# Hire set: fixed-wing observation aircraft and launcher

**Who and why**
- A rental firm lends unarmed camera aircraft to fire watch, search and survey crews. They work from rough fields with no strip and treat the kit hard.
- One set is an aircraft of 3 m span and its own ground launcher.

**Volume and cost**
- 200 sets a year.
- Factory cost about €6,000 a set, without the camera.

**Flight**
- Camera payload of 0.8 kg with its mount, protected at launch and landing.
- At least 90 minutes at about 20 m/s.
- Electric, 21.6 V nominal to suit the firm's chargers, 1,300 W drive.
- Lands in a small rough field.

**Limits**
- Hired cameras stand 10 g during launch and a 30 g shock at landing.
- Complete set: 35 kg.
- Longest packed item: 2.3 m, for the firm's vans.

**Hard use**
- Two people set it up in the field without a workshop.
- Scuffed or broken outer parts can be changed singly.
- People lean on the launcher: 400 N down at mid-length, with the aircraft on it.
- The launcher may stand out in rain overnight.

**Safety**
- The crew fires the launcher from its own 12 V box with a two-pole plug, standing clear.
- A launcher fired by mistake with no aircraft on it must throw nothing off. Parts may need renewing afterwards.

**The maker**
- A light fabrication and plastics-forming shop.
- It cannot laminate composites, and large steel moulds are out of reach.

**Design reasoning**

**What the launcher has to deliver**

I start with the weight, because it sets the stall speed. A 3 m wing with a 300 mm root chord gives about 0.78 m². I expect the aircraft to weigh near 11.7 kg, or 115 N. At a lift coefficient of 1.3 it stalls at √(2 × 115 / (1.225 × 0.78 × 1.3)) = 13.6 m/s. I want 1.2 times that, 16.3 m/s, at the end of the rail.

The 10 g limit fixes the run. Elastics pull about one and a half times their mean when cocked. Over 2 m, 17 m/s needs 7.4 g on average, so about 11 g at first. That fails. Over 2,983 mm the mean pull is 710 N and the cocked pull 1,050 N. With 13.8 kg of aircraft and carriage that is 7.8 g. Compressed air would pull more evenly, but it brings a cylinder, valves and a compressor into a hire van. I take two sleeved elastics, one on each side, each led round a front pulley to a bought hand winch with a load brake.

Run and braking length make the rail 5,525 mm long. Two sections would be 2.76 m each, too long for the van, so I use three: two of 1,775 mm and a front one of 1,975 mm. A splice stays in the front end of the rear and middle ones, which then measure about 1.93 m. The profile is extruded 6063-T6: a flange for the rollers, a narrow upper cell and a 60 mm square lower cell. With 400 N leaned on it and 135 N of aircraft and carriage at mid-span between legs 4.68 m apart, it bends with 626 N m, and its own 2.1 kg/m adds 57. Its section modulus is about 17,600 mm³, so the stress is 39 MPa.

The carriage runs on ball bearings above and below the flange. Two forks push the aircraft by 8 mm pins under its belly, and a sprung pawl stops the propeller from pulling it out early. Two hooks hold the carriage, with the pull in line with their pivot. Only friction resists opening: 0.3 × 1,050 N × 50 mm over a 110 mm tail is 143 N, and the 12 V actuator gives 300 N. A safety pin blocks the hooks until it is drawn.

**Stopping the carriage, loaded or empty**

After a normal launch the 2.06 kg carriage brings about 305 J, and the elastics add some 60 J while it brakes. A solid polyurethane column of 28 × 21 × 1,060 mm lies in the upper cell and is rated for 780 J in 265 mm.

An empty shot is another matter: nearly all the elastics' energy, about 2.26 kJ, arrives at once. A column for that would be three times as long. I put an aluminium honeycomb block behind the column instead. It is 520 mm long and crushes at 7.1 kN over 362 mm, which is 2,570 J, so the two take 3,350 J. With a block of 320 mm they would take 2,360 J, only 4% more than the shot brings. The block also caps the force on everything else. A short polyurethane pad catches the striker when the column throws it back.

**An airframe without laminating**

Glass sandwich would be the light choice, but the shop can't lay it up. Injection moulds for a 1.66 m fuselage are out of reach at 200 a year. So fuselage, wing and tail skins are vacuum-formed ASA, 1.2 mm and 0.9 mm thick, on cheap tools. Thin ASA is too soft to carry the aircraft alone. Laser-cut birch plywood frames and ribs hold its shape, and bought carbon tubes take the bending. Sintered nylon makes the fittings with odd angles, and small injection moulds serve for winglets and spinner.

I take 4 g as the wing's flight case. Each half lifts 230 N about 0.68 m out, which is 156 N m at the middle. The 25/22 mm centre spar has a modulus of 614 mm³, so it sees 255 MPa, or 277 MPa at the 125 N that full payload, ballast and larger canopy will bring. What a wound tube stands depends on its fibre angles, so its maker must state a bending strength, and a loaded spar must prove it. The wing parts at 657 mm. A 21.9 mm joiner slides 177 mm into the spar's 22 mm bore, an 8 mm pin behind it takes the twist, and one M3 screw locks the panel. Its plug mates as the panel slides on.

The battery sets the fuselage's width: 120 mm of pack with wiring on both sides leads to 190 mm. The pack stands against the wing frame, so the launch load of about 270 N goes straight into plywood and the balance point falls near 198 mm ahead of the trailing edge. I want it between 185 and 205 mm.

**Propeller, controls and camera**

At a lift-to-drag ratio of 12, 20 m/s needs 115 × 20 / 12 = 192 W. With 65% drive efficiency and 20 W for electronics that is 315 W. The 35 Ah pack holds 756 Wh; 85% of it lasts two hours. The direct-drive motor turns a 20 × 11 inch propeller with 1.5 N m at 5,500 rpm, 864 W at the shaft. At 75% propeller efficiency about 450 W is left for climbing, or 4 m/s. Full drive draws 60 A, and the controller is rated at 80 A. The motor sits in the nose, ahead of the parachute lines, and its blades fold back for landing.

An aileron of 682 × 80 mm at 25 m/s needs at most about 0.6 N m at its hinge. A 1.0 N m slim servo gives 1.45 N m through a 20 mm arm and a horn 29 mm below the hinge. Each servo, pushrod and cover can be changed alone.

The camera hangs 100 mm below its retraction axis: 0.8 kg × 9.81 × 0.1 = 0.78 N m. The self-locking worm servo is rated for 1.4 N m and folds the camera into the belly. Two direct-drive motors of 0.1 N m pan and tilt the ball, which sits on both axes.

**Coming down in a rough field**

A belly landing at 14 m/s needs smooth ground and would wear out hire shells. I use a 7 m² parachute. A spring of about 87 N and 6 J throws it out when a servo frees the hatch. On its cloth area a canopy has a drag coefficient near 0.8, so the aircraft sinks at √(2 × 115 / (1.225 × 7 × 0.8)) = 5.8 m/s, and the belly's foam pad crushes 50 mm before the front launch lug touches the ground: 5.8² / (2 × 0.05) = 336 m/s², or 34 g. A pad 15 mm shallower would crush only 35 mm and give 49 g. Two keels carry the battery down onto that pad.

**Wiring, assembly and service**

Power leads run along the left wall and servo leads along the right. A fused board feeds the servos from two separate 7.4 V converters, each with one aileron and the opposite ruddervator, so one failure leaves half the controls. The latch servo has its own. A removable plug arms only the propeller and goes in last.

The plywood skeleton is bonded into one fuselage half and the other half closes it. Then come motor, camera, electronics, centre section and parachute; panels and tail slide on, and the propeller comes last. In the field, wing nuts part the rail and free the front legs. The crush block comes out at the rail's front end after one clipped pin is drawn; the column follows once the striker's bolt is out.

**Check against the brief**

- Span 3 m: met, about 2,990 mm.
- 90 minutes: two hours by estimate; to be tested.
- 21.6 V and 1,300 W: met, 21.6 V × 60 A = 1,296 W.
- Payload 0.8 kg: carried in flight, but its protection at landing is missed. The stowed camera lies 100 mm behind its hinge, so 34 g puts up to 27 N m on a gear good for 3.5; it needs a catch beneath it that draws back before the camera folds out. My balance assumes 0.4 kg, so the full payload also moves it about 15 mm forward to 213 mm, out of range. For payloads above 0.55 kg the box must therefore hold a second tail cap with 0.2 kg of lead shot set in resin: 0.2 × (213 + 845) / 12.3 = 17 mm, which brings the balance back to 196 mm. The larger canopy below, about 0.4 kg heavier, will move it back by another 0.4 × (196 + 75) / 12.7 = 9 mm, to 187 mm. A payload of 0.55 kg with the heavy cap would then balance near 178 mm, too far back, so with that canopy the limit for the cap must rise to about 0.75 kg.
- Launch 10 g: to be tested. I calculate 7.8 g, but 9.0 g with the stronger elastics below, and the propeller's thrust comes on top. A 0.4 kg payload with the larger canopy would feel most, (1,310 + 60) / (14.2 × 9.81) = 9.8 g. That is too close, so for light cameras the elastics must be wound in less, to a mark still to be worked out.
- Small rough field, landing within 30 g: missed, 34 g. The canopy must have 14 m²: with the 1 kg that full payload, ballast and the larger canopy add to the aircraft, √(2 × 125 / (1.225 × 14 × 0.8)) = 4.3 m/s. Its pack needs a larger bay, and its spring must be worked out again. The pad's foam must then be softer, so that it still crushes 50 mm: 4.3² / (2 × 0.05) = 185 m/s², or 19 g. Crushing 35 mm would give 27 g, and a canopy with less drag than I assume would soon pass 30 g. The pad also lies wholly ahead of the balance point, so the landing pitches the nose up and the camera takes more than these figures. Its share must be worked out, and the pad carried further back if that passes 30 g. To be tested.
- Set mass 35 kg: missed. I estimate 11.7 + 29.1 = 40.8 kg, and 2.1 kg more for three stakes and the second tail cap, 42.9 kg in all. I see no cheap way to save 7.9 kg, and the larger canopy and stronger elastics add some, so I ask the buyer: may aircraft and launcher count as two loads?
- Packed length 2.3 m: met, about 2.02 m for a front leg with its bracket.
- 400 N on the rail: met in rail (39 MPa) and splices (below the 82 MPa that 600 N m would give), as 6063-T6 yields at about 170 MPa; legs and brackets to be tested.
- Empty shot: contained on paper, 3,350 J against 2,260 J, or against 2,830 J with the stronger elastics below; to be tested. The block, striker sleeves and front guides are then renewed, and the rebound pad and the track over the striker's slot must be checked.
- Single-part changes: missed in part. Hatch, spinner, tail cap, servo covers and winglets unscrew, the belly pad, which landings crush, peels off its hook-and-loop sheet, and a wing panel comes off whole, but skins and fuselage halves are bonded. For these I ask the buyer whether changing a whole panel or fuselage will do.
- Field set-up by two, rain: to be tested. The lower cell has a drain hole and the rail is powder coated.
- 12 V firing box: met, through a two-pole socket in the rail's rear end, rated at 15 A; the 24 W actuator draws 2 A.
- Cost: not costed. Parts, tools and labour for 200 sets a year must be priced against the €6,000 before release. Formed skins, laser-cut plywood and bought tubes, winch and actuator serve it.

Two more weak spots remain. The ideal launch speed is 17.2 m/s, but the elastics' own mass and friction may bring it to about 15.8, under my 16.3. Full payload, larger canopy and ballast add about 1 kg, which lifts that 16.3 to 17.0. The elastics must pull a quarter harder, for 15.8 × √(1.25 × 13.8 / 14.8) = 17.1 m/s at 9.0 g, and the buffer must then be checked again. Thicker elastics are also heavier and may eat up that last 0.1 m/s, so the speed must be measured; if it falls short, the run must grow, not the pull. These elastics must also wait for the added mass: on 13.8 kg their 1,310 N and the propeller's 60 N would give 10.1 g. Recoil could also lift the rail a degree or two about its staked rear shoes, so a webbing strap over the front rail is drawn down to a third stake; whether that stake holds in soft ground is to be tested.

**Too hard a landing, too slow a launch**

The larger canopy with its bay, spring and softer foam, the camera's catch, the second tail cap and the stronger elastics aren't yet in the model that follows. They hold up its release.

design.py (build123d, millimetres) builds the pieces and their assembly, and ends with product, the parts list, where each made piece names the folder of its shop programs. Its other words: bodies: what moves as one, the first standing still; joins: how the copies of a body hold; joints: a tree, each at 0 in the pose drawn; stops: copies that meet at the end of a range; loops: pins that close a linkage; couples: gears, screws, belts and cables; followers: pushed along until they touch; springs: their two ends; cables: drawn only; order: each copy with the way it comes from, and how far; show: about six seconds of the product at work; yearly: how many are made in a year; spec: the ratings, loads, sizes and flows of such a product; drives: what moves each axis; tools: tool points with their payload; unit: two parts of one bought reducer or screw. Part 1 of 5:

FILE: design.py
"""Unarmed fixed-wing observation aircraft of 3 m span, on the carriage of its elastic launcher."""
from bisect import bisect
from collections import namedtuple
from functools import cache
from itertools import accumulate
from math import atan2, copysign, cos, dist, exp, hypot, pi, radians, sin, sqrt, tan

from build123d import *


X, Y, Z = Vector(1, 0, 0), Vector(0, 1, 0), Vector(0, 0, 1)
CUT, KEEP = Mode.SUBTRACT, Mode.INTERSECT
RIGHT, LEFT = SIDES = 1, -1
UPPER, LOWER = 1, -1

# ---- Stance. Rail sizes count from its top rear edge, aircraft sizes from the middle of the wing's trailing edge.
RAIL_PITCH, RAIL_HEIGHT = 12, 324
AIRCRAFT_AT, AIRCRAFT_PITCH = (0, 659, 395), 2
INCIDENCE = 4
TAIL_AT, DIHEDRAL = (0, -903, 5), 43

SKIN, SHELL = 0.9, 1.2  # wing and tail, fuselage
RIM, BOND = 0.09, 0.15  # half the glue line at a seam, the glue line under a skin
SEAM = 0.8  # round a hatch
RIB, PLY, FOIL, PRINTED = 3, 4, 0.5, 1.2  # ribs, frames, skins and hinges of control surfaces, sintered walls
MOULDED, DRAFT = 1.5, 1  # walls of spinner and winglets
NOSE_LAP, SEAM_LAP = 0.75, 10  # strips bonded behind the seams: where a nose's curve meets its strip, half the width of one in the fuselage
TRIM_RADIUS = 2  # left by the router in the corners of openings

# ---- Wing and tail. A section is a wedge behind and a curve in front; y counts from the straight trailing edge.
EDGE, WEDGE = 1, 100
CHORD_PARTS = [sin(pi / 2 * k / 14) for k in range(15)]
CHORD, CENTRE_HALF = 300, 657
Panel = namedtuple("Panel", "root tip chord taper slopes hinge bevel flap servo window cover ribs spar pin plug lock screw")
Tube = namedtuple("Tube", "y z d bore start end")
WING = Panel(root=657.5, tip=1343, chord=CHORD, taper=(58, 50), slopes={UPPER: 8, LOWER: 4}, hinge=80, bevel=17, flap=(660, 1342), servo=880, window=(115, 170), cover=LOWER,
             ribs=(657.5, 800, 950, 1090, 1220, 1316), spar=Tube(188, 5.5, 21.9, 20, 480, 1100), pin=Tube(105, 3.5, 8, 6, 622, 810), plug=(145, 4), lock=(262, 3), screw=(686, 192))
TAIL = Panel(root=62, tip=522, chord=273, taper=(78, 0), slopes={UPPER: 4, LOWER: 4}, hinge=85, bevel=27, flap=(98, 523.5), servo=140, window=(115, 222), cover=UPPER,
             ribs=(62, 190, 350, 519), spar=Tube(188, 0, 10, 8, 22, 362), pin=Tube(103, 0, 6, 4, 26, 200), plug=(145, 0), lock=(167, -1), screw=(73, 167))
CENTRE_SPAR = Tube(WING.spar.y, WING.spar.z, 25, 22, -CENTRE_HALF, CENTRE_HALF)
TIP_SPAR = Tube(120, 4, 12, 10, WING.ribs[2], WING.ribs[-1] + RIB)
CENTRE_RIBS, KEEL_RIB, CENTRE_WEBS, CENTRE_LAPS, RIB_TAB = (160, 320, 490, CENTRE_HALF - RIB), 38, {"rear": 50, "front": 117}, (145, 401, CENTRE_HALF), 5
HUMP_FRONT, HUMP_BLEND = 315, 24
WINGLET_ROOT, WINGLET_RADIUS, WINGLET_ANGLE, WINGLET_LIP, WINGLET_SCREWS = WING.tip + 0.2, 167, 64, 12, (125, 155)
WINGLET = ((0, 0, 192, 1), (0.2, 2, 187, 0.9), (0.4, 6, 180, 0.78), (0.6, 11, 168, 0.64), (0.78, 16, 150, 0.5), (0.91, 21, 124, 0.3), (1, 26, 70, 0.08))  # part of the arc, trailing and leading edge, thickness
FAIRING = ((12, 66, 300, 1.7), (30, 74, 294, 1.4), (46, 82, 280, 1.12))  # span, trailing and leading edge, thickness
TAIL_TIP = ((524, 0, 195, 1), (540, 0, 184, 0.92), (556, 4, 165, 0.8), (570, 13, 142, 0.64), (582, 30, 116, 0.46), (591, 58, 88, 0.22))
RUDDER_ROOT, RUDDER_CORNER, TIP_TONGUE = 64, 33, 20
PLUG_SIZE, PLUG_NOSE = (18, 9, 10), (15, 6, 6)  # mates as the panel slides on, and the lock screw holds it
TONGUE_SIZE, LOCK_IN = (14, 6), 12  # the lock screw stands this far inboard of a seam
PROBE_AT = (925, 232)

# ---- Slim servo 30 x 10 x 35 and its linkage
SERVO_Y, SERVO_Z = 135, -1
SERVO_LUGS, LUG_X = (-11, 26), -17
ARM, ARM_X = 20, (3, 6)
ROD_D, ROD_BEND, ROD_LEG, ROD_LENGTH = 2.5, 4, 7, 63
HORN_Z = -18
HORN_Y = SERVO_Y - sqrt(ROD_LENGTH**2 - (HORN_Z - SERVO_Z + ARM) ** 2)
WINDOW_X, ARM_SLOT = (-42, 11), (5, 30)

# ---- Fuselage: station, half width, bottom, top, height of the widest line, fullness above and below
HULL = ((-850, 24, -5, 44, 20, 2, 2), (-750, 31, -19, 45, 13, 2.1, 2.1), (-600, 38, -36, 41, 4, 2.3, 2.3), (-480, 45, -52, 36, -3, 2.7, 2.5), (-330, 60, -89, 27, -12, 3.6, 2.8),
        (-185, 75, -137, 23, -21, 4.2, 3.1), (0, 91, -183, 38, -38, 2.5, 3.2), (150, 95, -192, 62, -42, 2.3, 3.2), (320, 95, -188, 75, -40, 2.2, 3.2), (480, 94, -172, 69, -36, 2.2, 3.1),
        (620, 87, -146, 65, -27, 2.2, 2.9), (740, 74, -108, 60, -16, 2.1, 2.4), (840, 54, -55, 48, -4, 2, 2))
SEAM_DRAFT = 1.5  # of each half
NOSE, BOOM_END, CAP_LENGTH = 824, -836, 26
RUN_OUT = 60  # the lines run on so far past both ends
CAP_SPIGOT, CAP_SCREW = 14, (-829, 41.5)
THRUST_Z = -6
HATCH, HATCH_SILL, BAND, BAND_SILL = (333, 498), -12, (474, 522), -20
CHUTE_HATCH, CHUTE_SILL, HOUSING_END = -150, -8, -192
BELLY_CUT = ((538, -152), (736, -90))  # for the camera
INLET_CUT = ((768, -80), (798, -66))  # cooling air for the motor, under the chin; it leaves past the controller and through the camera bay
HATCH_SCREW = (415, 0)
ARMING_AT, SWITCH_AT, ARMING_D = (235, -42), (170, -42), 20  # on the left side, under the wing
EYE_BOLT_Y, GNSS_Y, GNSS_SEAT, GNSS_LEAD, DECK_SCREW = 22, -495, 42, 9, (-6, -238)
LEAD_HOLE = 12  # passes a lead with its plug
EYE_BOLT_HOLE = (EYE_BOLT_Y + 3, 19)  # in the upper skin
ANTENNA_AT, ANTENNA_LEAN = (60, -184, 21), 18
HOOD_END, HOOD_TOP = -174, 48
LATCH_AT = (0, -161, 26)
LID_HOOK, LID_LEAN, LID_OPEN, LID_RIBS = (-2, 34), 8, 40, (-115, -75, -35)  # the lip that the parachute hatch swings about
BRIDLE_X, BRIDLE_PIN, BRIDLE_CUP, BRIDLE_HOLE = (14.5, 18), (250, 40), (13, 30), 20  # the front leg's pin in the wing; half width and floor of its cup
SPINE_RIB, BOLT_NUT_Z = 37, -11  # rear edge; the nut of the wing bolt
LAUNCH_PINS, LAUNCH_PIN = {"rear": (-110, -177), "front": (285, -214)}, (8, 40)
LUG_SOLE, LUG_SCREWS = (21, 33), ((-16, 26), (16, 26), (-16, -26), (16, -26))  # half sizes

# ---- Inside the fuselage
FRAMES = {"nose": 744, "battery": 502, "wing": 320, "bolt": 2, "chute": -155, "boom": -330, "tail": -480}  # rear faces
TRAYS = {"camera": ("battery", "nose", -19, 50), "battery": ("wing", "battery", -126, 68), "avionics": ("bolt", "wing", -100, 72), "chute": ("chute", "bolt", -118, 59)}  # frames, underside, half width
KEELS = {"rear": ("chute", -130), "front": ("avionics", -162)}  # the tray above it, the height of its tabs
TAB_X, TAB = 28, 20
BATTERY_KEEL_X, BATTERY_KEEL_TAB, BATTERY_STOP = 20, -146, (54, -25)  # the stop's length and top
BELLY_PAD, PAD_HALF, PAD_FLOOR, PAD_SLOT, PAD_SHEET, DOUBLER = (245, 505), 44, -275, (22, 322), 2.5, (42, 1.8)  # crushes 50 mm at 34 g in a parachute landing
LONGERON_D, CABIN_LONGERON, BOOM_LONGERON, TAIL_LONGERON, TAIL_LONGERON_LENGTH = 6, (66, -24), (22, -21), (19.5, 7.5), 479
BAYS = {"tail": (-794, -723), "boom": (-707, FRAMES["tail"]), "waist": (FRAMES["tail"] + PLY, FRAMES["boom"])}
LAPS = {**{f"{bay} {seam}": (face, *ends) for bay, ends in BAYS.items() for seam, face in (("spine", UPPER), ("belly", LOWER))},
        "cabin spine": (UPPER, FRAMES["boom"] + PLY, -203), "cabin belly": (LOWER, FRAMES["boom"] + PLY, FRAMES["chute"]), "nose spine": (UPPER, FRAMES["battery"] + PLY, FRAMES["nose"])}
CABLE_WAY, BATTERY_WAY = (63, -56), (75, -62)
TONGUE_Z = (27, 46)  # of the wing's keel ribs
WING_LEAD = (20, 130)
SEAT_Z = -1.5  # under the wing's flat underside
BATTERY_SIZE, BATTERY_Y, STRAPS = (120, 96, 158), 336, (360, 408)
XT90, XT90_AT = (21, 10.5), (-12, 47)  # socket in the wing frame
PACK_SIZE, PACK_Y, SPRING_FITTED, SPRING_FREE, SPRING_D, SPRING_WIRE, SPRING_COILS = (108, 138), -75, 29, 164, 86, 3.2, 2.5  # 90 N, 6 J
BOARD_SIZE, BOARD_Y, BOARD_HOLES, BOARD_LIFT = (120, 106, 1.6), 257, ((-55, -48), (55, -48), (-55, 48), (55, 48)), 6
PILOT_Y, PILOT_PAD, BATTERY_PAD, PAD_X, TEE_NUT = 140, (46, 76, 5), (16, 130, 12), 50, (4.5, 11)  # tee nut: barrel and flange
SOCKETS = {"supply": (-54, 22), "pilot": (-16, -47), "pulses": (14, -47), "video": (-32, -47), "camera": (46, 29), 1: (36, 2), 2: (36, -16), 3: (50, -16), 4: (50, 2), 5: (50, 20), 6: (36, 38)}  # on the board; 1 to 6: servos
UNITS = {"controller": ("camera", (0, 600), (40, 84, 20)), "video": ("avionics", (-32, 69), (44, 56, 16)), "radio": ("avionics", (32, 69), (32, 56, 12)),
         "sensor": ("avionics", (-50, 174), (26, 36, 16))}  # tray, middle, size
UPRIGHT_UNITS = ("video", "radio", "sensor")  # screwed from above; the controller from below, through the camera bay
FIREWALL_Y, FIREWALL_T, FIREWALL_D, FIREWALL_BOLTS, MOTOR_BOLTS = 817, 3, 104, 44, 15  # motor face: 4 x M4 on 30
SPINNER_Y, SPINNER_R, SPINNER_LENGTH, RIM_SCREWS, RIM_SCREW_Z = 826, 57, 72, (-30, 150), 5
PROP_Y, PROP_RADIUS, PROP_PITCH, PROP_ANGLE = 850, 254, 280, -7
YOKE_SIZE, YOKE_SLOT, YOKE_SLOT_X, YOKE_CORNER, BLADE_ROOT, BLADE_PIVOT, SHAFT_D = (134, 22, 12), 12.1, 52, 3.5, 12, 60, 8
BLADE_FOLD = 72  # back along the nose
GIMBAL_AT, BALL_DROP, BALL_R, BALL_FLAT, FORK_GAP = (0, 690, -65), 100, 42, 30, 35
CRADLE_Z, GIMBAL_BOLTS, STATOR_H, ROTOR_H = -26, 10, 7, 11
ISOLATORS, HUB_BOLTS, CASE_BOLTS = ((-34, -13), (34, -13), (-34, 13), (34, 13)), (-7, 7), (-9, 9)
LENSES, WINDOW, WINDOW_Y = (10, -10), (18, 2), 36.6  # daylight, thermal
TILT_PIN = (7.98, 16)  # 8 f7: slides into the bore of the 688 bearing, where retaining compound holds it
BALL_SCREWS, CAMERA_SCREWS = ((0, 34), (0, -34), (-34, 0)), ((-6, 10), (-6, -10))

# ---- Launcher
SECTION, FRONT_SECTION = 1775, 1975  # the front one is longer, for the crush block
FLANGE, NECK, BEAM, RAIL_WALL = (48, 4), 30, (60, -38, -98), 2  # track; width of the upper cell; width, top and bottom of the lower one
BOLT_Z, CLEAR = -68, 6.6  # the row of M6 bolts along the lower cell
DRAIN_AT = (0, 16, BEAM[2])  # lets rain out of the lower cell, ahead of the end plug
SPLICE, SPLICE_FLANGE, SPLICE_BOLTS = (55.5, 2.5, 300), 1.8, (-110, -40, 40, 110)  # its top and bottom are thinner than its sides
PLATE, PLATE_X, CRADLE_X = 4, 25.4, 12
CARRIAGE, ROLLERS, ROLLER_Z = (483, 872, -28, 42), (548, 822), (9.5, -14.1)
GUIDE, GUIDE_PLAY, GUIDE_RAMP, GUIDE_SCREWS, BUMPER = (36, 20), 0.5, (9, 2), (-8, 8), (13, 8)  # length and height; the bumper's width and thickness
GUIDES = {"rear": ROLLERS[0] + 32, "front": CARRIAGE[1] - GUIDE[0] / 2}
CROSS_BOLTS, CRADLE_TIES, ANCHOR = ((522, 25), (785, 25)), ((556, 180), (792, 155)), (690, 22)
# A sprung pawl holds the front launch pin back with 120 N, twice the propeller's thrust; the stop of the carriage pulls the aircraft free
PAWL_PIVOT, PAWL_EYE, PAWL_ANCHOR, PAWL_SWING, PAWL_CATCH, PAWL_FLANKS = (881, 172), (822, 157), (788, 75), 4, 3.5, (60, 20)  # flanks: holding, lead-in
PAWL_SPRING_D, PAWL_SPRING_WIRE, PAWL_SPRING_COILS, PAWL_SPRING_FREE = 16, 2.2, 18.25, 68  # its hooks stand square to each other
CRADLE_BOLTS = (*CRADLE_TIES, PAWL_PIVOT, PAWL_ANCHOR)
LEVER_PIVOT, LEVER_TIE, LEVER_TAIL, LEVER_X = (478, 25), (492, 54), (478, -85), 34.4
SAFETY_PIN, LINK_HOLE = (LEVER_PIVOT[0], -21), 6.2
LATCH_BOLTS, ACTUATOR_BOLTS, WINCH_BOLTS, HANGER_BOLTS = (385, 435), (150, 290), (40, 105), (4772, 4828)
ACTUATOR_X, ACTUATOR_EYE, ACTUATOR_STROKE, ACTUATOR_LEAD = 50, 375, 30, (200, -81)
DRUM_AT, DRUM_D, CRANK_AT, CRANK_ARM = (140, -172), 80, (62, -184), (-100, -84)
WINCH_HEADS = (74, -203), (108, -181), (160, -205), (52, -146)  # the first is that of a tie rod
BUFFER_AT, BUFFER_D = (4830, -21), 30
HANGER_EAR, HANGER_WINDOW = (12, 9), (40, -92)  # half width and hole of the ear for the buffer over each pulley; diameter and height of the window
# The carriage drives a striker into a solid polyurethane column, which lies in silicone grease in the rail's upper cell and has room to bulge
COLUMN, BUFFER_BLOCK, BLOCK_REACH, STRIKER_SLOT, STRIKER_SLEEVE = (28, 21, 1060), (33.4, 25.4, 50), 16, 10.6, 25
# The column stands on a honeycomb block, which gives only if the carriage is let go empty, and is then renewed through the rail's front end
CRUSH_BLOCK, STOP_AT = (33, 25, 520), (2 * SECTION + FRONT_SECTION - 35, BUFFER_AT[1])
STOP_PIN, STOP_GRIP, STOP_CLIP = (10, 35, 14, 2), 30.5, (8, 16, 1)  # shank and head; from head to groove; groove, outside and thickness to DIN 6799
LAUNCH_TRAVEL, BUFFER_TRAVEL = 185, 690  # of the striker: in a launch, and with the crush block spent
STRIKER_AT = (STOP_AT[0] - 2 * BLOCK_REACH - CRUSH_BLOCK[2] - COLUMN[2], STOP_AT[1])
CRUSH_Y = STRIKER_AT[0] + BLOCK_REACH + COLUMN[2]
# The column throws the striker back onto a pad of the same stock, and the slot runs on behind the bolt by the pad's travel
REBOUND_PAD, REBOUND_TRAVEL = (*COLUMN[:2], 80), 20
REBOUND_Y = STRIKER_AT[0] + BLOCK_REACH - BUFFER_BLOCK[2] - REBOUND_PAD[2]
REBOUND_PIN, REBOUND_AT = (STOP_PIN[0], NECK - 0.4, 0.3), (REBOUND_Y - BLOCK_REACH, STOP_AT[1])  # diameter, length and chamfer; it ends inside the neck's faces, where the guides pass
PULLEY_AT, PULLEY_X, PULLEY_D, PULLEY_W, GROOVE_R, AXLE_D, HANGER_T = (4800, -135), 70, 170, 30, 12.5, 16, 5
AXLE_HOLE, SLEEVE_HOLE, ELASTIC_D, SLEEVE_D = 16.5, 10.2, 24, 66
Leg = namedtuple("Leg", "y splay rake bracket")
LEGS = {"rear": Leg(575, 24, -14, 585), "front": Leg(5270, 25, 29, 5260)}
LEG_TUBE, LEG_BOLTS, LEG_DROP, LEG_SET_BACK, LEG_HOLE, LEG_WASHER = (35, 1.5), (18, 138), 30, 20, 12.2, (24, 8.4, 2)
BRACKET_T, BRACKET_TOP, BRACKET_BEND, BRACKET_HALF, BRACKET_WAIST, BRACKET_BOLTS = 5, BEAM[1], -104, 64, 80, (-50, 50)  # its top edge bears on the roof of the lower cell
FOOT_R, FOOT_REACH = 17, 12
SHOE, SHOE_BEND, SHOE_REACH, SHOE_SCREWS, SOLE, STAKE = (30, 100, 6), 10, 9, (15, 75), 54, (36, 17)  # of the rear legs: strap, bend, bare length, screws, sole, stake hole
SHOE_TOP = SHOE_BEND + SHOE[2]
FRONT_STRAP = (5000, 25, 1.5)  # place along the rail, width, thickness

RAIL_FRAME = Pos(0, 0, RAIL_HEIGHT) * Rot(RAIL_PITCH, 0, 0)
ON_RAIL = Pos(AIRCRAFT_AT) * Rot(AIRCRAFT_PITCH, 0, 0)
AIR_FRAME = RAIL_FRAME * ON_RAIL
WING_SET = Rot(INCIDENCE, 0, 0)


def tail_set(side):
    return Pos(TAIL_AT) * Rot(0, -side * DIHEDRAL, 0)


# ================================================================ features


def aim(at, way, across=None):
    """A place whose z axis points that way."""
    return Location(Plane(at, x_dir=across, z_dir=way))


def spot(frame, *point):
    return (frame * Pos(*point)).position


def way_in(frame, *way):
    return spot(frame, *way) - frame.position


def slope(angle):
    return tan(radians(angle))


def around(radius, count, start=0):
    return [(radius * cos(radians(start + 360 * k / count)), radius * sin(radians(start + 360 * k / count))) for k in range(count)]


def block(x, y, z, mode=Mode.ADD):
    with Locations((min(x), min(y), min(z))):
        Box(abs(x[1] - x[0]), abs(y[1] - y[0]), abs(z[1] - z[0]), align=Align.MIN, mode=mode)


def boss(at, way, d, length, mode=Mode.ADD):
    with Locations(aim(at, way)):
        Cylinder(d / 2, length, align=(Align.CENTER, Align.CENTER, Align.MIN), mode=mode)


def bore(at, way, d, depth):
    boss(at, way, d, depth, CUT)


def lead_in(at, way, d, size=0.5):
    with Locations(aim(at, way)):
        Cone(d / 2 + size, d / 2, size, align=(Align.CENTER, Align.CENTER, Align.MIN), mode=CUT)


def opening(u, v, radius, mode=CUT):
    with Locations((sum(u) / 2, sum(v) / 2)):
        RectangleRounded(abs(u[1] - u[0]), abs(v[1] - v[0]), radius, mode=mode)


def holes(points, d):
    with Locations(*points):
        Circle(d / 2, mode=CUT)


def bar(a, b, width, mode=Mode.ADD):
    SlotCenterPoint(((a[0] + b[0]) / 2, (a[1] + b[1]) / 2), b, width, mode=mode)


def hand(side):
    if side == LEFT:
        mirror(about=Plane.YZ, mode=Mode.REPLACE)


def closed(*edges):
    """A wire of these edges; the gap from each to the next is a straight line."""
    gaps = [Edge.make_line(a @ 1, b @ 0) for a, b in zip(edges, edges[1:] + edges[:1]) if (a @ 1 - b @ 0).length > 1e-5]
    return Wire([*edges, *gaps])


def curve(points, ends=None):
    return Edge.make_spline(list(points), ends, parameters=list(range(len(points))), scale=False)


# ================================================================ aerofoils


def chord_at(panel, x):
    t = (x - panel.root) / (panel.tip - panel.root)
    return panel.chord - panel.taper[0] * t - panel.taper[1] * t * t


def nose_poles(chord, angle, inset=0.0):
    """Bezier poles (y, height) from the end of the wedge to the leading edge."""
    run = chord - WEDGE
    crest = EDGE + (WEDGE + 0.45 * run) * slope(angle)
    return [(WEDGE, EDGE + WEDGE * slope(angle) - inset), (WEDGE + 0.45 * run, crest - inset), (WEDGE + 0.85 * run - inset / 2, 0.94 * crest - inset), (chord - inset, 0.47 * crest - 0.7 * inset), (chord - inset, RIM)]


def bezier(poles, t):
    while len(poles) > 1:
        poles = [(a[0] + (b[0] - a[0]) * t, a[1] + (b[1] - a[1]) * t) for a, b in zip(poles, poles[1:])]
    return poles[0]


def height(chord, angle, y, inset=0.0):
    if y <= WEDGE:
        return EDGE + y * slope(angle) - inset
    poles, low, high = nose_poles(chord, angle, inset), 0, 1
    for _ in range(40):
        low, high = ((low + high) / 2, high) if bezier(poles, (low + high) / 2)[0] < y else (low, (low + high) / 2)
    return bezier(poles, low)[1]


def flank(place, chord, angle, face, inset, start, back=False):
    """One side of a section from y = start to the leading edge, or back; place turns (y, z) into a point."""
    poles = [place(y, face * z) for y, z in nose_poles(chord, angle, inset)]
    rear = place(start, face * height(chord, angle, start, inset))
    return [Edge.make_bezier(*poles[::-1]), Edge.make_line(poles[0], rear)] if back else [Edge.make_line(rear, poles[0]), Edge.make_bezier(*poles)]


def section(place, chord, slopes, inset, start):
    return closed(*flank(place, chord, slopes[UPPER], UPPER, inset, start), *flank(place, chord, slopes[LOWER], LOWER, inset, start, True))


def lap_poles(chord, angle, inset):
    """The part of a nose's curve that its strip lies behind."""
    poles = nose_poles(chord, angle, inset)
    return [bezier(poles[k:], NOSE_LAP) for k in range(len(poles))]


def lap_section(x, chord, slopes):
    arc = lambda face, inset, way: Edge.make_bezier(*[Vector(x, y, face * z) for y, z in lap_poles(chord, slopes[face], inset)][::way])
    outer, inner = SKIN + BOND, SKIN + BOND + PRINTED
    return closed(arc(UPPER, outer, 1), arc(LOWER, outer, -1), arc(LOWER, inner, 1), arc(UPPER, inner, -1))


def at_x(x):
    return lambda y, z: Vector(x, y, z)


def stations(panel, past=10):
    count = 7 if panel.taper[1] else 2
    return [panel.root - past + (panel.tip - panel.root + 2 * past) * k / (count - 1) for k in range(count)]


def panel_layer(panel, face, outer, inner):
    """What lies between two depths under one face of a panel."""
    angle, start = panel.slopes[face], panel.hinge + 1
    return Solid.make_loft([closed(*flank(at_x(x), chord_at(panel, x), angle, face, outer, start), *flank(at_x(x), chord_at(panel, x), angle, face, inner, start, True)) for x in stations(panel)])


def panel_room(panel, inset):
    return Solid.make_loft([section(at_x(x), chord_at(panel, x), panel.slopes, inset, panel.hinge + 1) for x in stations(panel)])


def centre_room(x0, x1, inset):
    return Solid.extrude(Face(section(at_x(x0), CHORD, WING.slopes, inset, 12)), (x1 - x0, 0, 0))


def thinned(chord, angle, u, thick):
    return EDGE + (height(chord, angle, chord * u) - EDGE) * thick


def lens(plane, chord, slopes, y0, y1, thick, wall=0.0):
    """The section of that chord, drawn from y0 to y1 and thinned; with wall, the room inside it."""
    first, last = (0.16 / thick, 1 - 0.02 / thick) if wall else (0, 1)
    parts = [first + (last - first) * u for u in CHORD_PARTS]
    point = lambda u, face: plane.from_local_coords((y0 + (y1 - y0) * u, face * (thinned(chord, slopes[face], u, thick) - wall)))
    return closed(*(curve([point(u, face) for u in parts][::face]) for face in (UPPER, LOWER)))


# ================================================================ fuselage lines


def hull_row(y):
    """Half width, bottom, top, widest line and fullness at a station."""
    k = min(max(bisect([r[0] for r in HULL], y) - 1, 0), len(HULL) - 2)
    rate = lambda i, j: (HULL[min(i + 1, len(HULL) - 1)][j] - HULL[max(i - 1, 0)][j]) / (HULL[min(i + 1, len(HULL) - 1)][0] - HULL[max(i - 1, 0)][0])
    h = HULL[k + 1][0] - HULL[k][0]
    t = (y - HULL[k][0]) / h
    return [(1 + 2 * t) * (1 - t) ** 2 * HULL[k][j] + t * (1 - t) ** 2 * h * rate(k, j) + t * t * (3 - 2 * t) * HULL[k + 1][j] + t * t * (t - 1) * h * rate(k + 1, j) for j in range(1, 7)]


def hull_z(x, y, face=UPPER):
    half, bottom, top, mid, above, below = hull_row(y)
    n, reach = (above, top - mid) if face == UPPER else (below, mid - bottom)
    return mid + face * (reach - abs(x) * slope(SEAM_DRAFT)) * max(1 - abs(x / half) ** n, 0) ** (1 / n)


def hull_x(y, z):
    half, bottom, top, mid, above, below = hull_row(y)
    n, reach = (above, top - mid) if z > mid else (below, mid - bottom)
    x = 0
    for _ in range(5):
        x = half * max(1 - abs((z - mid) / (reach - x * slope(SEAM_DRAFT))) ** n, 0) ** (1 / n)
    return x


def hull_points(y, inset=0.0, count=24):
    """The right half of a section, from the top down, at even steps."""
    half, bottom, top, mid, above, below = hull_row(y)
    fine = []
    for k in range(481):
        s, c = sin(pi * k / 480), cos(pi * k / 480)
        n, reach = (above, top - mid - inset) if c > 0 else (below, mid - bottom - inset)
        r = (abs(s) ** n + abs(c) ** n) ** (-1 / n)
        x = (half - inset) * r * s
        fine.append(Vector(x, y, mid + (reach - x * slope(SEAM_DRAFT)) * r * c))
    run = [0, *accumulate((b - a).length for a, b in zip(fine, fine[1:]))]
    spots = [(bisect(run, s := run[-1] * k / count) - 1, s) for k in range(1, count)]
    return [fine[0], *(fine[i] + (fine[i + 1] - fine[i]) * ((s - run[i]) / (run[i + 1] - run[i])) for i, s in spots), fine[-1]]


def hull_flank(y, inset, back=False):
    points = hull_points(y, inset)[:: -1 if back else 1]
    step = (points[1] - points[0]).length
    drop = slope(SEAM_DRAFT) * (1 if back else -1)
    return curve(points, [Vector(1, 0, drop) * step, Vector(-1, 0, drop) * step])


def hull_ring(y, inset):
    points = hull_points(y, inset)
    return Wire(Edge.make_spline(points + [Vector(-p.X, p.Y, p.Z) for p in points[-2:0:-1]], periodic=True, parameters=list(range(2 * len(points) - 1))))


def hull_stations(y0, y1, step=30):
    count = max(round((y1 - y0) / step), 3)
    return [y0 + (y1 - y0) * k / count for k in range(count + 1)]


def hull_body(y0, y1, inset=0.0):
    return Solid.make_loft([hull_ring(y, inset) for y in hull_stations(y0, y1)])


def arch_points(y, inset):
    points = hull_points(y, inset)[:15]
    return [Vector(-p.X, p.Y, p.Z) for p in points[:0:-1]] + points


def hull_arch(y0, y1, outer, inner):
    """The upper part of the shell between two depths."""
    return Solid.make_loft([closed(curve(arch_points(y, outer)), curve(arch_points(y, inner)[::-1])) for y in hull_stations(y0, y1)])


def hump_z(x, y):
    """The top of the fuselage above the wing's chord plane; it runs out straight at the sides."""
    edge = 0.86 * hull_row(y)[0]
    z = hull_z(min(abs(x), edge), y - 3) - 1.7 * max(abs(x) - edge, 0)
    return z / cos(radians(INCIDENCE)) - y * slope(INCIDENCE)


def centre_points(x, inset=0.0):
    """The upper face of the centre section, which flows into the top of the fuselage."""
    def outer(x, u):
        chord = CHORD + 75 / (1 + exp((abs(x) - 76) / 9))
        wing = height(CHORD, WING.slopes[UPPER], CHORD * u)
        hump = hump_z(x, chord * u) * sqrt(1 - (max(u - 0.86, 0) / 0.14) ** 2 + 1e-9) - 200 * max(abs(x) - 90, 0) / 90
        blend = HUMP_BLEND * min(0.3 + 4 * u, 1) * sqrt(1 - u**8)
        swell = max(blend - abs(wing - hump), 0) ** 3 / (5 * blend**2) if blend else 0
        return Vector(x, chord * u, (max(wing, hump) + swell) if u < 1 else RIM)

    points = []
    for k in range(25):
        u = sin(pi / 2 * k / 24)
        p = outer(x, u)
        if k == 24:
            p -= Y * inset
        elif inset:
            along = (outer(x, min(u + 1e-4, 1)) - p).normalized()
            across = (outer(x + 1, u) - outer(x - 1, u)) / 2
            normal = Vector(0, -along.Z, along.Y)
            p -= (normal if k else Z) * inset * hypot(1, across.dot(normal))
        points.append(p)
    return points


def centre_flank(x, inset, back=False):
    return curve(centre_points(x, inset)[:: -1 if back else 1])


CENTRE_STATIONS = [s * x for s in (-1, 1) for x in (*range(5, 146, 10), 160, 180, 210, 255, 320, 410, 530, 670)[::s]]


def in_wing(y, z):
    """A point of the aircraft's side view in the wing's own sizes."""
    p = spot(WING_SET.inverse(), 0, y, z)
    return p.Y, p.Z


def from_wing(y, z):
    p = spot(WING_SET, 0, y, z)
    return p.Y, p.Z


def leaning(y, z):
    """The station of a seam of the latch housing at height z; both lean back from the sill."""
    return y - LID_LEAN * (z - CHUTE_SILL) / (hull_z(0, CHUTE_HATCH) - CHUTE_SILL)


def fuselage_cuts():
    """The openings in side view, each from outside the shell back to outside: battery hatch, wing and parachute, camera, air inlet."""
    front = HUMP_FRONT + SEAM
    poles = nose_poles(CHORD, WING.slopes[LOWER], -0.7)
    saddle = [from_wing(y, -z) for y, z in (bezier(poles, k / 16) for k in range(16))]
    return [[(HATCH[0] - SEAM, 95), (HATCH[0] - SEAM, HATCH_SILL - SEAM), (HATCH[1] + SEAM, HATCH_SILL - SEAM), (HATCH[1] + SEAM, 95)],
            [(leaning(HOUSING_END - 0.2, 95), 95), (leaning(HOUSING_END - 0.2, CHUTE_SILL - SEAM), CHUTE_SILL - SEAM), (0, CHUTE_SILL - SEAM), (0, SEAT_Z), *saddle, from_wing(CHORD + 1, -0.6), from_wing(front, -0.6), from_wing(front, 80)],
            *([(y1, -200), (y1, z1), (y0, z0), (y0, -200)] for (y0, z0), (y1, z1) in (BELLY_CUT, INLET_CUT))]


def cut_outline(points):
    """An opening with the router's radius in its corners."""
    face = Face(Wire.make_polygon([(y, z) for y, z in points]))
    turns = [(b, (b[0] - a[0]) * (c[1] - b[1]) - (b[1] - a[1]) * (c[0] - b[0]), hypot(b[0] - a[0], b[1] - a[1]) * hypot(c[0] - b[0], c[1] - b[1])) for a, b, c in zip(points, points[1:], points[2:])]
    sharp = [Vector(*b) for b, turn, size in turns if turn > 0.8 * size]
    return face.fillet_2d(TRIM_RADIUS, [v for v in face.vertices() if any((Vector(v) - p).length < 1e-4 for p in sharp)])


def on_hull(side, y, z):
    """A place on the outside, facing square to it."""
    return aim((side * hull_x(y, z), y, z), (2 * side, hull_x(y - 1, z) - hull_x(y + 1, z), hull_x(y, z - 1) - hull_x(y, z + 1)))


def hatch_screw_place(side):
    return on_hull(side, *HATCH_SCREW)


def deck_screw_place():
    x, y = DECK_SCREW
    return aim((x, y, hull_z(x, y)), (hull_z(x - 1, y) - hull_z(x + 1, y), hull_z(x, y - 1) - hull_z(x, y + 1), 2)) * Pos(0, 0, 0.1)  # on the paint


def cap_screw_place(side):
    return on_hull(side, *CAP_SCREW) * Pos(0, 0, 0.1)  # on the paint


# ================================================================ wing and tail panels


def make_centre_upper_skin():
    with BuildPart() as skin:
        add(Solid.make_loft([closed(centre_flank(x, 0), centre_flank(x, SKIN, True)) for x in CENTRE_STATIONS]))
        block((-CENTRE_HALF, CENTRE_HALF), (-1, HUMP_FRONT), (RIM, 90), KEEP)
        bore((0, EYE_BOLT_HOLE[0], 20), Z, EYE_BOLT_HOLE[1], 40)
        bore((0, *BRIDLE_PIN), Z, BRIDLE_HOLE, 40)
        for side in SIDES:
            bore((side * (CENTRE_HALF - LOCK_IN), WING.lock[0], 5), Z, 7, 30)
    return skin.part


def make_centre_lower_skin():
    angle = WING.slopes[LOWER]
    with BuildPart() as skin:
        extrude(Face(closed(*flank(at_x(-CENTRE_HALF), CHORD, angle, LOWER, 0, 0), *flank(at_x(-CENTRE_HALF), CHORD, angle, LOWER, SKIN, 0, True))), 2 * CENTRE_HALF, dir=X)
        bore((0, EYE_BOLT_Y, 0), -Z, 16, 20)
        for side in SIDES:
            bore((side * WING_LEAD[0], WING_LEAD[1], 0), -Z, 16, 20)
    return skin.part


def servo_window(panel):
    return (panel.servo + WINDOW_X[0], panel.servo + WINDOW_X[1]), panel.window


def arm_slot(panel):
    x = panel.servo + sum(ARM_X) / 2
    return (x - ARM_SLOT[0] / 2, x + ARM_SLOT[0] / 2), (SERVO_Y - ARM_SLOT[1] / 2, SERVO_Y + ARM_SLOT[1] / 2)


def skin_openings(panel, face):
    if face == panel.cover:
        return [servo_window(panel)]
    return [arm_slot(panel)] if face == LOWER else []


def skin_screw_place(panel, side):
    """Holds the root of the upper skin down."""
    x, y = panel.screw
    top = lambda at: height(chord_at(panel, x), panel.slopes[UPPER], at)
    return aim((side * x, y, top(y)), (0, top(y - 1) - top(y + 1), 2)) * Pos(0, 0, 0.1)  # on the paint


def winglet_screw_place(face, side, y):
    """Through a wing skin into the winglet's lip."""
    x = WINGLET_ROOT - WINGLET_LIP / 2
    rise = lambda at: height(chord_at(WING, x), WING.slopes[face], at)
    return aim((side * x, y, face * rise(y)), (0, rise(y - 1) - rise(y + 1), 2 * face)) * Pos(0, 0, 0.1)  # on the paint


def make_panel_skin(panel, face, side):
    with BuildPart() as skin:
        add(panel_layer(panel, face, 0, SKIN))
        block((panel.root, panel.tip), (0, 320), (-40, 40), KEEP)
        for u, v in skin_openings(panel, face):
            with BuildSketch():
                opening(u, v, TRIM_RADIUS, Mode.ADD)
            extrude(amount=40, both=True, mode=CUT)
        if (panel, face, side) == (WING, LOWER, RIGHT):
            bore((*PROBE_AT, 0), -Z, 6.2, 20)
        if face == UPPER:
            place = skin_screw_place(panel, RIGHT)
            bore(place.position, way_in(place, 0, 0, -1), 3.2, 4)
        for y in WINGLET_SCREWS if panel == WING else ():
            place = winglet_screw_place(face, RIGHT, y)
            bore(place.position, way_in(place, 0, 0, -1), 2.5, 4)
        hand(side)
    return skin.part


def rib_cutouts(panel, x, spar, last):
    """Holes for the spar, the pin, the plug or lead and the lock tongue."""
    if x < spar.end:
        holes([(spar.y, spar.z)], spar.d + 0.2)
    if x < panel.pin.end:
        holes([(panel.pin.y, panel.pin.z)], panel.pin.d + 0.2)
    if not last:
        with Locations(panel.plug):
            RectangleRounded(PLUG_SIZE[0] + 0.2, PLUG_SIZE[1] + 0.2, 1, mode=CUT)
    if x <= panel.root:
        with Locations(panel.lock):
            RectangleRounded(TONGUE_SIZE[0] + 0.3, TONGUE_SIZE[1] + 0.3, 0.5, mode=CUT)


def blunt(chord):
    """A rib ends behind the nose's strip."""
    with Locations((lap_poles(chord, 0, SKIN + BOND + PRINTED)[0][0] - 0.5, 0)):
        Rectangle(30, 60, align=(Align.MIN, Align.CENTER), mode=CUT)


def make_panel_rib(panel, x):
    """Its tab stands in the rear web."""
    chord = chord_at(panel, x + RIB) - 0.1
    with BuildPart() as rib:
        with BuildSketch():
            add(Face(section(Vector, chord, panel.slopes, SKIN + BOND, panel.hinge + 6 + RIB)))
            with Locations((panel.hinge + 6 + RIB, sum(web_heights(panel)) / 2)):
                Rectangle(2 * RIB, RIB_TAB)
            rib_cutouts(panel, x, panel.spar, x == panel.ribs[-1])
            if x in panel.ribs[1:-1]:
                blunt(chord)
            if panel == WING and x < PROBE_AT[0]:
                opening((212, 244), (-3, 12), 6)
            if panel == WING and x >= TIP_SPAR.start:
                holes([(TIP_SPAR.y, TIP_SPAR.z)], TIP_SPAR.d + 0.2)
        extrude(amount=RIB)
    return rib.part


def make_nose_lap(panel, number, side=RIGHT):
    """Both skins are bonded on it at the leading edge; two lie end to end between a panel's end ribs."""
    start, length = panel.root + RIB, (panel.ribs[-1] - panel.root - RIB) / 2
    places = [start + number * length + BOND + (length - 2 * BOND) * k / 3 for k in range(4)]
    with BuildPart() as lap:
        add(Solid.make_loft([lap_section(x, chord_at(panel, x), panel.slopes) for x in places]))
        hand(side)
    return lap.part


def make_centre_lap():
    with BuildPart() as lap:
        extrude(Face(lap_section(0, CHORD, WING.slopes)), (CENTRE_LAPS[1] - CENTRE_LAPS[0]) / 2 - BOND, both=True)
    return lap.part


def make_skin_block(panel):
    """Takes the skin screw; in a wing it sits astride the spar."""
    (x, y), place = panel.screw, skin_screw_place(panel, 0)
    with BuildPart() as seat:
        extrude(Face(section(at_x(0), chord_at(panel, x + 5), panel.slopes, SKIN + BOND, panel.hinge)), 5, both=True)
        block((-5, 5), (y - 8, y + 8), (panel.spar.z + 5 if panel == WING else -20, 30), KEEP)
        bore((-5, panel.spar.y, panel.spar.z), X, panel.spar.d + 0.2, 10)
        bore(place.position, way_in(place, 0, 0, -1), 2.3, 9)
    return seat.part


def centre_web_heights(name):
    return [face * height(CHORD, WING.slopes[face], CENTRE_WEBS[name], SKIN + 0.1) for face in (LOWER, UPPER)]


def make_centre_web(name):
    """Halved into the centre ribs; it keeps the flat rear of the skins from buckling. x counts from the aircraft's middle."""
    low, high = centre_web_heights(name)
    with BuildPart() as web:
        with BuildSketch():
            with Locations((CENTRE_LAPS[0], low)):
                Rectangle(CENTRE_HALF - CENTRE_LAPS[0], high - low, align=Align.MIN)
            with Locations(*[(x + RIB / 2, high) for x in CENTRE_RIBS]):
                Rectangle(RIB + 0.2, high - low + 0.2, mode=CUT)
        extrude(amount=RIB / 2, both=True)
    return web.part


def make_centre_rib():
    with BuildPart() as rib:
        with BuildSketch():
            add(Face(section(Vector, CHORD, WING.slopes, SKIN + BOND, 12)))
            rib_cutouts(WING, 0, CENTRE_SPAR, False)
            opening((212, 244), (-4, 13), 6)
            opening((62, 92), (-1.5, 5.5), 3)
            blunt(CHORD)
            for name, y in CENTRE_WEBS.items():
                with Locations((y + RIB / 2, sum(centre_web_heights(name)) / 2)):
                    Rectangle(RIB + 0.2, 30, align=(Align.CENTER, Align.MAX), mode=CUT)
        extrude(amount=RIB)
    return rib.part


def make_keel_rib():
    """Stands inside the hump; its tongue enters the wing frame."""
    top = [Vector(p.Y, p.Z) for p in centre_points(KEEL_RIB + PLY, SKIN + BOND) if 8 < p.Y < HUMP_FRONT - 4]
    root, tip = FRAMES["wing"] - 0.2, FRAMES["wing"] + PLY + 6
    tongue = [in_wing(*p) for p in ((root, TONGUE_Z[1] + 6), (root, TONGUE_Z[1]), (tip - 2, TONGUE_Z[1]), (tip, TONGUE_Z[1] - 2), (tip, TONGUE_Z[0] + 2), (tip - 2, TONGUE_Z[0]), (root, TONGUE_Z[0]), (root, TONGUE_Z[0] - 2.5))]
    with BuildPart() as rib:
        with BuildSketch():
            nose = [Edge.make_line(a, b) for a, b in zip(tongue, tongue[1:])]
            add(Face(closed(curve(top), *nose, *flank(Vector, CHORD, WING.slopes[LOWER], LOWER, SKIN + BOND, 12, True))))
            holes([(CENTRE_SPAR.y, CENTRE_SPAR.z)], CENTRE_SPAR.d + 0.2)
            opening((120, 164), (-2, 24), 8)
            opening((58, 104), (2, 22), 8)
            opening((214, 280), (2, 28), 8)
        extrude(amount=PLY)
    return rib.part


def make_spine_rib():
    """Hands the pull of both bridle legs to the spar."""
    (y, _), (half, floor) = BRIDLE_PIN, BRIDLE_CUP
    top = [Vector(p.Y, p.Z) for p in centre_points(PLY / 2, SKIN + BOND) if p.Y < CHORD]
    with BuildPart() as rib:
        with BuildSketch():
            add(Face(closed(curve(top), *flank(Vector, CHORD, WING.slopes[LOWER], LOWER, SKIN + BOND, 12, True))))
            Polygon((SPINE_RIB, -30), (y + 30, -30), (y + 30, floor - 2), (y - half - 0.2, floor - 2), (y - half - 0.2, 70), (SPINE_RIB, 70), align=None, mode=KEEP)
            holes([(CENTRE_SPAR.y, CENTRE_SPAR.z)], CENTRE_SPAR.d + 0.2)
        extrude(amount=PLY / 2, both=True)
    return rib.part


def make_bridle_cup():
    """Sits astride the spine rib; the front leg of the bridle is looped round its pin and runs over its collar, clear of the skin."""
    (y, z), (half, floor) = BRIDLE_PIN, BRIDLE_CUP
    roof, slot = hump_z(half, y) - SKIN - 2 * BOND, PLY / 2 + BOND
    with BuildPart() as cup:
        block((-half, half), (y - half, y + half), (floor - 2, roof))
        fillet(cup.edges().filter_by(Axis.Z), 6)
        boss((0, y, roof), Z, BRIDLE_HOLE - 0.6, 4)
        bore((0, y, floor), Z, 14, 40)
        fillet(cup.edges().group_by(Axis.Z)[-1], 1.2)
        for side in SIDES:
            block((side * slot, side * (slot + 2.4)), (y - half, y + half), (-6, floor - 2))
        bore((-half, y, z), X, 6 + 2 * BOND, 2 * half)
    return cup.part


def web_heights(panel):
    y = panel.hinge + 6
    return -height(0, panel.slopes[LOWER], y, SKIN + 0.1), height(0, panel.slopes[UPPER], y, SKIN + FOIL + 0.15)


def make_rear_web(panel):
    low, high = web_heights(panel)
    with BuildPart() as web:
        with BuildSketch():
            Rectangle(panel.tip - panel.root, high - low)
            with Locations(*[(x + RIB / 2 - (panel.root + panel.tip) / 2, 0) for x in panel.ribs]):
                Rectangle(RIB + 0.2, RIB_TAB + 0.2, mode=CUT)
        extrude(amount=RIB / 2, both=True)
    return web.part


def make_bolt_block():
    """Fills the hump under the eye bolt; its cheeks are bonded on the spine rib, and its lip holds the parachute hatch. Drawn in the aircraft's sizes."""
    top = [Vector(-12, *from_wing(p.Y, p.Z)) for p in centre_points(12, SKIN + BOND) if p.Y < 80]
    floor, slot = -EDGE + SKIN + 0.1, PLY / 2 + BOND
    with BuildPart() as post:
        extrude(Face(closed(curve(top), Edge.make_line((-12, top[-1].Y, floor), (-12, top[0].Y, floor)))), 24, dir=X)
        for side in SIDES:
            block((side * 2, side * 13), (-10, EYE_BOLT_Y - 9), (floor + 2, LID_HOOK[1]), CUT)
            block((side * (slot + 2.4), side * 13), (EYE_BOLT_Y + 9, 80), (floor + 2, top[0].Z), CUT)
            block((side * (slot + 2.4), side * 13), (EYE_BOLT_Y + 18, 80), (floor + 2, 60), CUT)
        block((-slot, slot), (SPINE_RIB - 3.2, 80), (-5, 60), CUT)
        block((-13, 13), (-10, 2), (-5, LID_HOOK[1]), CUT)
        block((-13, 13), (-10, LID_HOOK[0]), (-5, 60), CUT)
        boss((0, EYE_BOLT_Y, 30), Z, 17, eye_seat() - 30)
        boss((0, EYE_BOLT_Y, SEAT_Z), Z, 15, 3)
        bore((0, EYE_BOLT_Y, -5), Z, 8.4, 60)
    return post.part


def eye_seat():
    return round(hull_z(0, EYE_BOLT_Y) + 2)


def make_lock_tongue():
    w, h = TONGUE_SIZE
    with BuildPart() as tongue:
        with BuildSketch(Plane.YZ.offset(-LOCK_IN - 7)):
            RectangleRounded(w, h, 0.6)
        extrude(amount=LOCK_IN + 7 + 0.5 + RIB)
        chamfer(tongue.faces().sort_by(Axis.X)[0].edges(), 0.5)
        block((0.5 + RIB, 2.5 + RIB), (-w / 2 - 5, w / 2 + 5), (-h / 2 - 1, h / 2 + 1))
        bore((-LOCK_IN, 0, h / 2), -Z, 4, h)
    return tongue.part


def lock_seat(panel):
    return panel.lock[1] + TONGUE_SIZE[1] / 2 + 6

def make_lock_block():
    y, z = WING.lock
    with BuildPart() as seat:
        add(centre_room(-LOCK_IN + RIB, LOCK_IN - RIB, SKIN + BOND))
        block((-20, 20), (y - 12, y + 12), (z + TONGUE_SIZE[1] / 2, 40), KEEP)
        bore((0, y, 0), Z, 3.4, 30)
        bore((0, y, lock_seat(WING)), Z, 6.4, 20)
    return seat.part


def probe_foot():
    return Vector(*PROBE_AT, -height(chord_at(WING, PROBE_AT[0]), WING.slopes[LOWER], PROBE_AT[1]))


def make_probe_block():
    x, y = PROBE_AT
    with BuildPart() as seat:
        block((x - 8, x + 8), (y - 10, y + 10), (-20, 30))
        add(panel_room(WING, SKIN + BOND), mode=KEEP)
        bore((x, y, -20), Z, 6 + 2 * BOND, 50)
        bore((x, y, -4), -X, 4, 10)
    return seat.part


def winglet_plane(part):
    turn = radians(WINGLET_ANGLE * part)
    return Plane((WINGLET_RADIUS * sin(turn), 0, WINGLET_RADIUS * (1 - cos(turn))), x_dir=Y, z_dir=(cos(turn), 0, sin(turn)))


def winglet_side(face, shift=0.0):
    """All that lies above or below the winglet's middle surface."""
    radius = WINGLET_RADIUS + shift
    arc = [(radius * sin(radians(turn)), -30, WINGLET_RADIUS - radius * cos(radians(turn))) for turn in (0, 35, 70)]
    rim = [arc[-1], (190, -30, arc[-1][2]), (190, -30, 50 + face * 90), (-40, -30, 50 + face * 90), (-40, -30, arc[0][2]), arc[0]]
    return Solid.extrude(Face(Wire([Edge.make_three_point_arc(*arc), *(Edge.make_line(a, b) for a, b in zip(rim, rim[1:]))])), (0, 250, 0))


def winglet_loft(sections, start):
    """Its root face leans by the draft."""
    with BuildPart() as body:
        add(Solid.make_loft(sections))
        with BuildSketch(Plane.XZ):
            Polygon((start, 0), (start + 30 * slope(DRAFT), 30), (-5, 30), (-5, -30), (start + 30 * slope(DRAFT), -30), align=None)
        extrude(amount=250, both=True, mode=CUT)
    return body.part


def winglet_lens(part, *row):
    return lens(winglet_plane(part), chord_at(WING, WING.tip), WING.slopes, *row)


def winglet_body():
    return winglet_loft([winglet_lens(*row) for row in WINGLET], 0.05)


def winglet_room(face):
    """The hollow of one shell runs out gently toward the nose and the tip."""
    def hollow(part, y0, y1, thick):
        place = lambda u, z: winglet_plane(part).from_local_coords((y0 + (y1 - y0) * u, face * z))
        wall = MOULDED if part < 1 else 1.8 * MOULDED
        inside = [place(u, thinned(chord_at(WING, WING.tip), WING.slopes[face], u, thick) - wall - 3 * u**24) for u in CHORD_PARTS]
        return closed(curve(inside), Edge.make_line(place(1, -12), place(0, -12)))

    return winglet_loft([hollow(*row) for row in WINGLET], MOULDED)


def winglet_spigot(reach, wall=0.0):
    """Enters the wing's skins."""
    outline = section(at_x(-reach), chord_at(WING, WING.tip) - wall, WING.slopes, SKIN + BOND + wall, WING.hinge + 10 - wall)
    return Solid.extrude(Face(outline), (reach + 1 + wall, 0, 0))


def make_winglet_shell(face, side):
    with BuildPart() as shell:
        add(winglet_body())
        add(winglet_spigot(WINGLET_LIP))
        add(winglet_side(face), mode=KEEP)
        add(winglet_room(face), mode=CUT)
        add(winglet_spigot(WINGLET_LIP + 1, SHELL), mode=CUT)
        for y in WINGLET_SCREWS:
            place = Pos(-WINGLET_ROOT, 0, 0) * winglet_screw_place(face, RIGHT, y)
            with Locations(aim(place.position - Z * (1.7 * face), Z * -face)):
                Cone(3.2, 3.1, 6, align=(Align.CENTER, Align.CENTER, Align.MIN))
            bore(place.position, way_in(place, 0, 0, -1), 1.8, 8)
        hand(side)
    return shell.part


def make_ruddervator_tip(side):
    chord, place = chord_at(TAIL, TAIL.tip), lambda s: Plane((s, 0, 0), x_dir=Y, z_dir=X)
    inside = [(max(s, TAIL_TIP[0][0] + PRINTED), *rest) for s, *rest in TAIL_TIP[:-1]]
    with BuildPart() as tip:
        add(Solid.make_loft([lens(place(s), chord, TAIL.slopes, *row) for s, *row in TAIL_TIP]))
        add(Solid.make_loft([lens(place(s), chord, TAIL.slopes, *row, wall=1) for s, *row in inside]), mode=CUT)
        extrude(Face(Wire.make_polygon([(core_span(TAIL)[1], y, z) for y, z in core_outline(TAIL)])), TIP_TONGUE + 0.7, dir=X)
        for y in (110, 150):
            bore((TAIL.flap[1], y, 0), X, 6, 4)  # powder runs out here
        hand(side)
    return tip.part


# ---- control surfaces: foam between two skins, on a fabric hinge


def under_skin(panel, y):
    return height(0, panel.slopes[UPPER], y, SKIN + 0.05)


def over_floor(panel, y):
    return -height(0, panel.slopes[LOWER], y, FOIL)


def flap_chin(panel):
    front = panel.hinge - 1
    return front - (under_skin(panel, front) - over_floor(panel, front)) * slope(panel.bevel)


def core_outline(panel):
    front, step, chin = panel.hinge - 1, panel.hinge - 15.2, flap_chin(panel)
    corner = [(chin - 1, over_floor(panel, chin - 1)), (chin + slope(panel.bevel), over_floor(panel, chin) + 1)]
    return [(0, over_floor(panel, 0)), *corner, (front, under_skin(panel, front) - FOIL - 0.02), (step, under_skin(panel, step) - FOIL - 0.02), (step, under_skin(panel, step)), (0, under_skin(panel, 0))]


def core_span(panel):
    """A ruddervator's core leaves room for the tongue of its tip."""
    return panel.flap[0], panel.flap[1] - (TIP_TONGUE if panel == TAIL else 0)


def make_flap_core(panel):
    with BuildPart() as core:
        with BuildSketch(Plane.YZ):
            Polygon(*core_outline(panel), align=None)
        extrude(amount=(core_span(panel)[1] - panel.flap[0]) / 2, both=True)
    return core.part


def make_flap_skin(panel, face):
    """Flat; x counts from the middle of the hinge, outboard."""
    half = (panel.flap[1] - panel.flap[0]) / 2
    width = (panel.hinge - 1 if face == UPPER else flap_chin(panel)) / cos(radians(panel.slopes[face]))
    root = RUDDER_ROOT - panel.flap[0] - half
    corner = [(root, width), (root, RUDDER_CORNER)] if panel == TAIL else [(-half, width)]
    with BuildPart() as skin:
        with BuildSketch():
            Polygon((-half, 0), (half, 0), (half, width), *corner, align=None)
        extrude(amount=FOIL / 2, both=True)
    return skin.part


def make_hinge_strip(panel):
    with BuildPart() as strip:
        with BuildSketch():
            with Locations((0, -3)):
                Rectangle(panel.flap[1] - panel.flap[0] - 4, 23.6)
        extrude(amount=FOIL / 2, both=True)
    return strip.part


def make_ruddervator_root(side):
    with BuildPart() as root:
        with BuildSketch(Plane.YZ.offset(RUDDER_ROOT)):
            Polygon(*core_outline(TAIL), align=None)
        extrude(amount=TAIL.flap[0] - RUDDER_ROOT)
        with BuildSketch():
            Polygon((RUDDER_ROOT, RUDDER_CORNER), (RUDDER_ROOT, 0), (TAIL.flap[0], 0), align=None)
            opening((RUDDER_ROOT + 3, TAIL.flap[0] - 3), (RUDDER_CORNER + 2, TAIL.hinge - 19), 3, Mode.ADD)
        extrude(amount=20, both=True, mode=CUT)
        block((0, 200), (-1, 5), (-5, 5), CUT)
        hand(side)
    return root.part


def make_horn():
    under = lambda y: -height(0, WING.slopes[LOWER], y) - 0.02
    with BuildPart() as horn:
        with BuildSketch(Plane.YZ):
            Polygon((44, under(44) - 1.5), (70, under(70) - 1.5), (70, under(70)), (44, under(44)), align=None)
        extrude(amount=9, both=True)
        with BuildSketch(Plane.YZ):
            Polygon((48, under(48) - 1), (HORN_Y - 2, HORN_Z - 3), (HORN_Y + 3, HORN_Z + 1.5), (69, under(69) - 1), align=None)
            with Locations((HORN_Y, HORN_Z)):
                Circle(3.8)
            holes([(HORN_Y, HORN_Z)], ROD_D + 0.25)
        extrude(amount=(ARM_X[1] - ARM_X[0]) / 2, both=True)
    return horn.part


def make_pushrod():
    """Stainless wire, both ends turned through the arm and the horn."""
    with BuildPart() as rod:
        with BuildLine():
            FilletPolyline((0, -ROD_LEG), (0, ROD_BEND), (ROD_LENGTH, ROD_BEND), (ROD_LENGTH, -ROD_LEG), radius=ROD_BEND)
        with BuildSketch(Plane((0, -ROD_LEG, 0), z_dir=Y)):
            Circle(ROD_D / 2)
        sweep()
    return rod.part


def cover_screws(panel):
    """x, y and the height of the seat of each."""
    (x0, x1), (y0, y1) = servo_window(panel)
    points = [(x0 + 5, y0 + 5), (x1 - 5, y1 - 5)]
    return [(x, y, panel.cover * (height(chord_at(panel, x), panel.slopes[panel.cover], y) + 0.5)) for x, y in points]
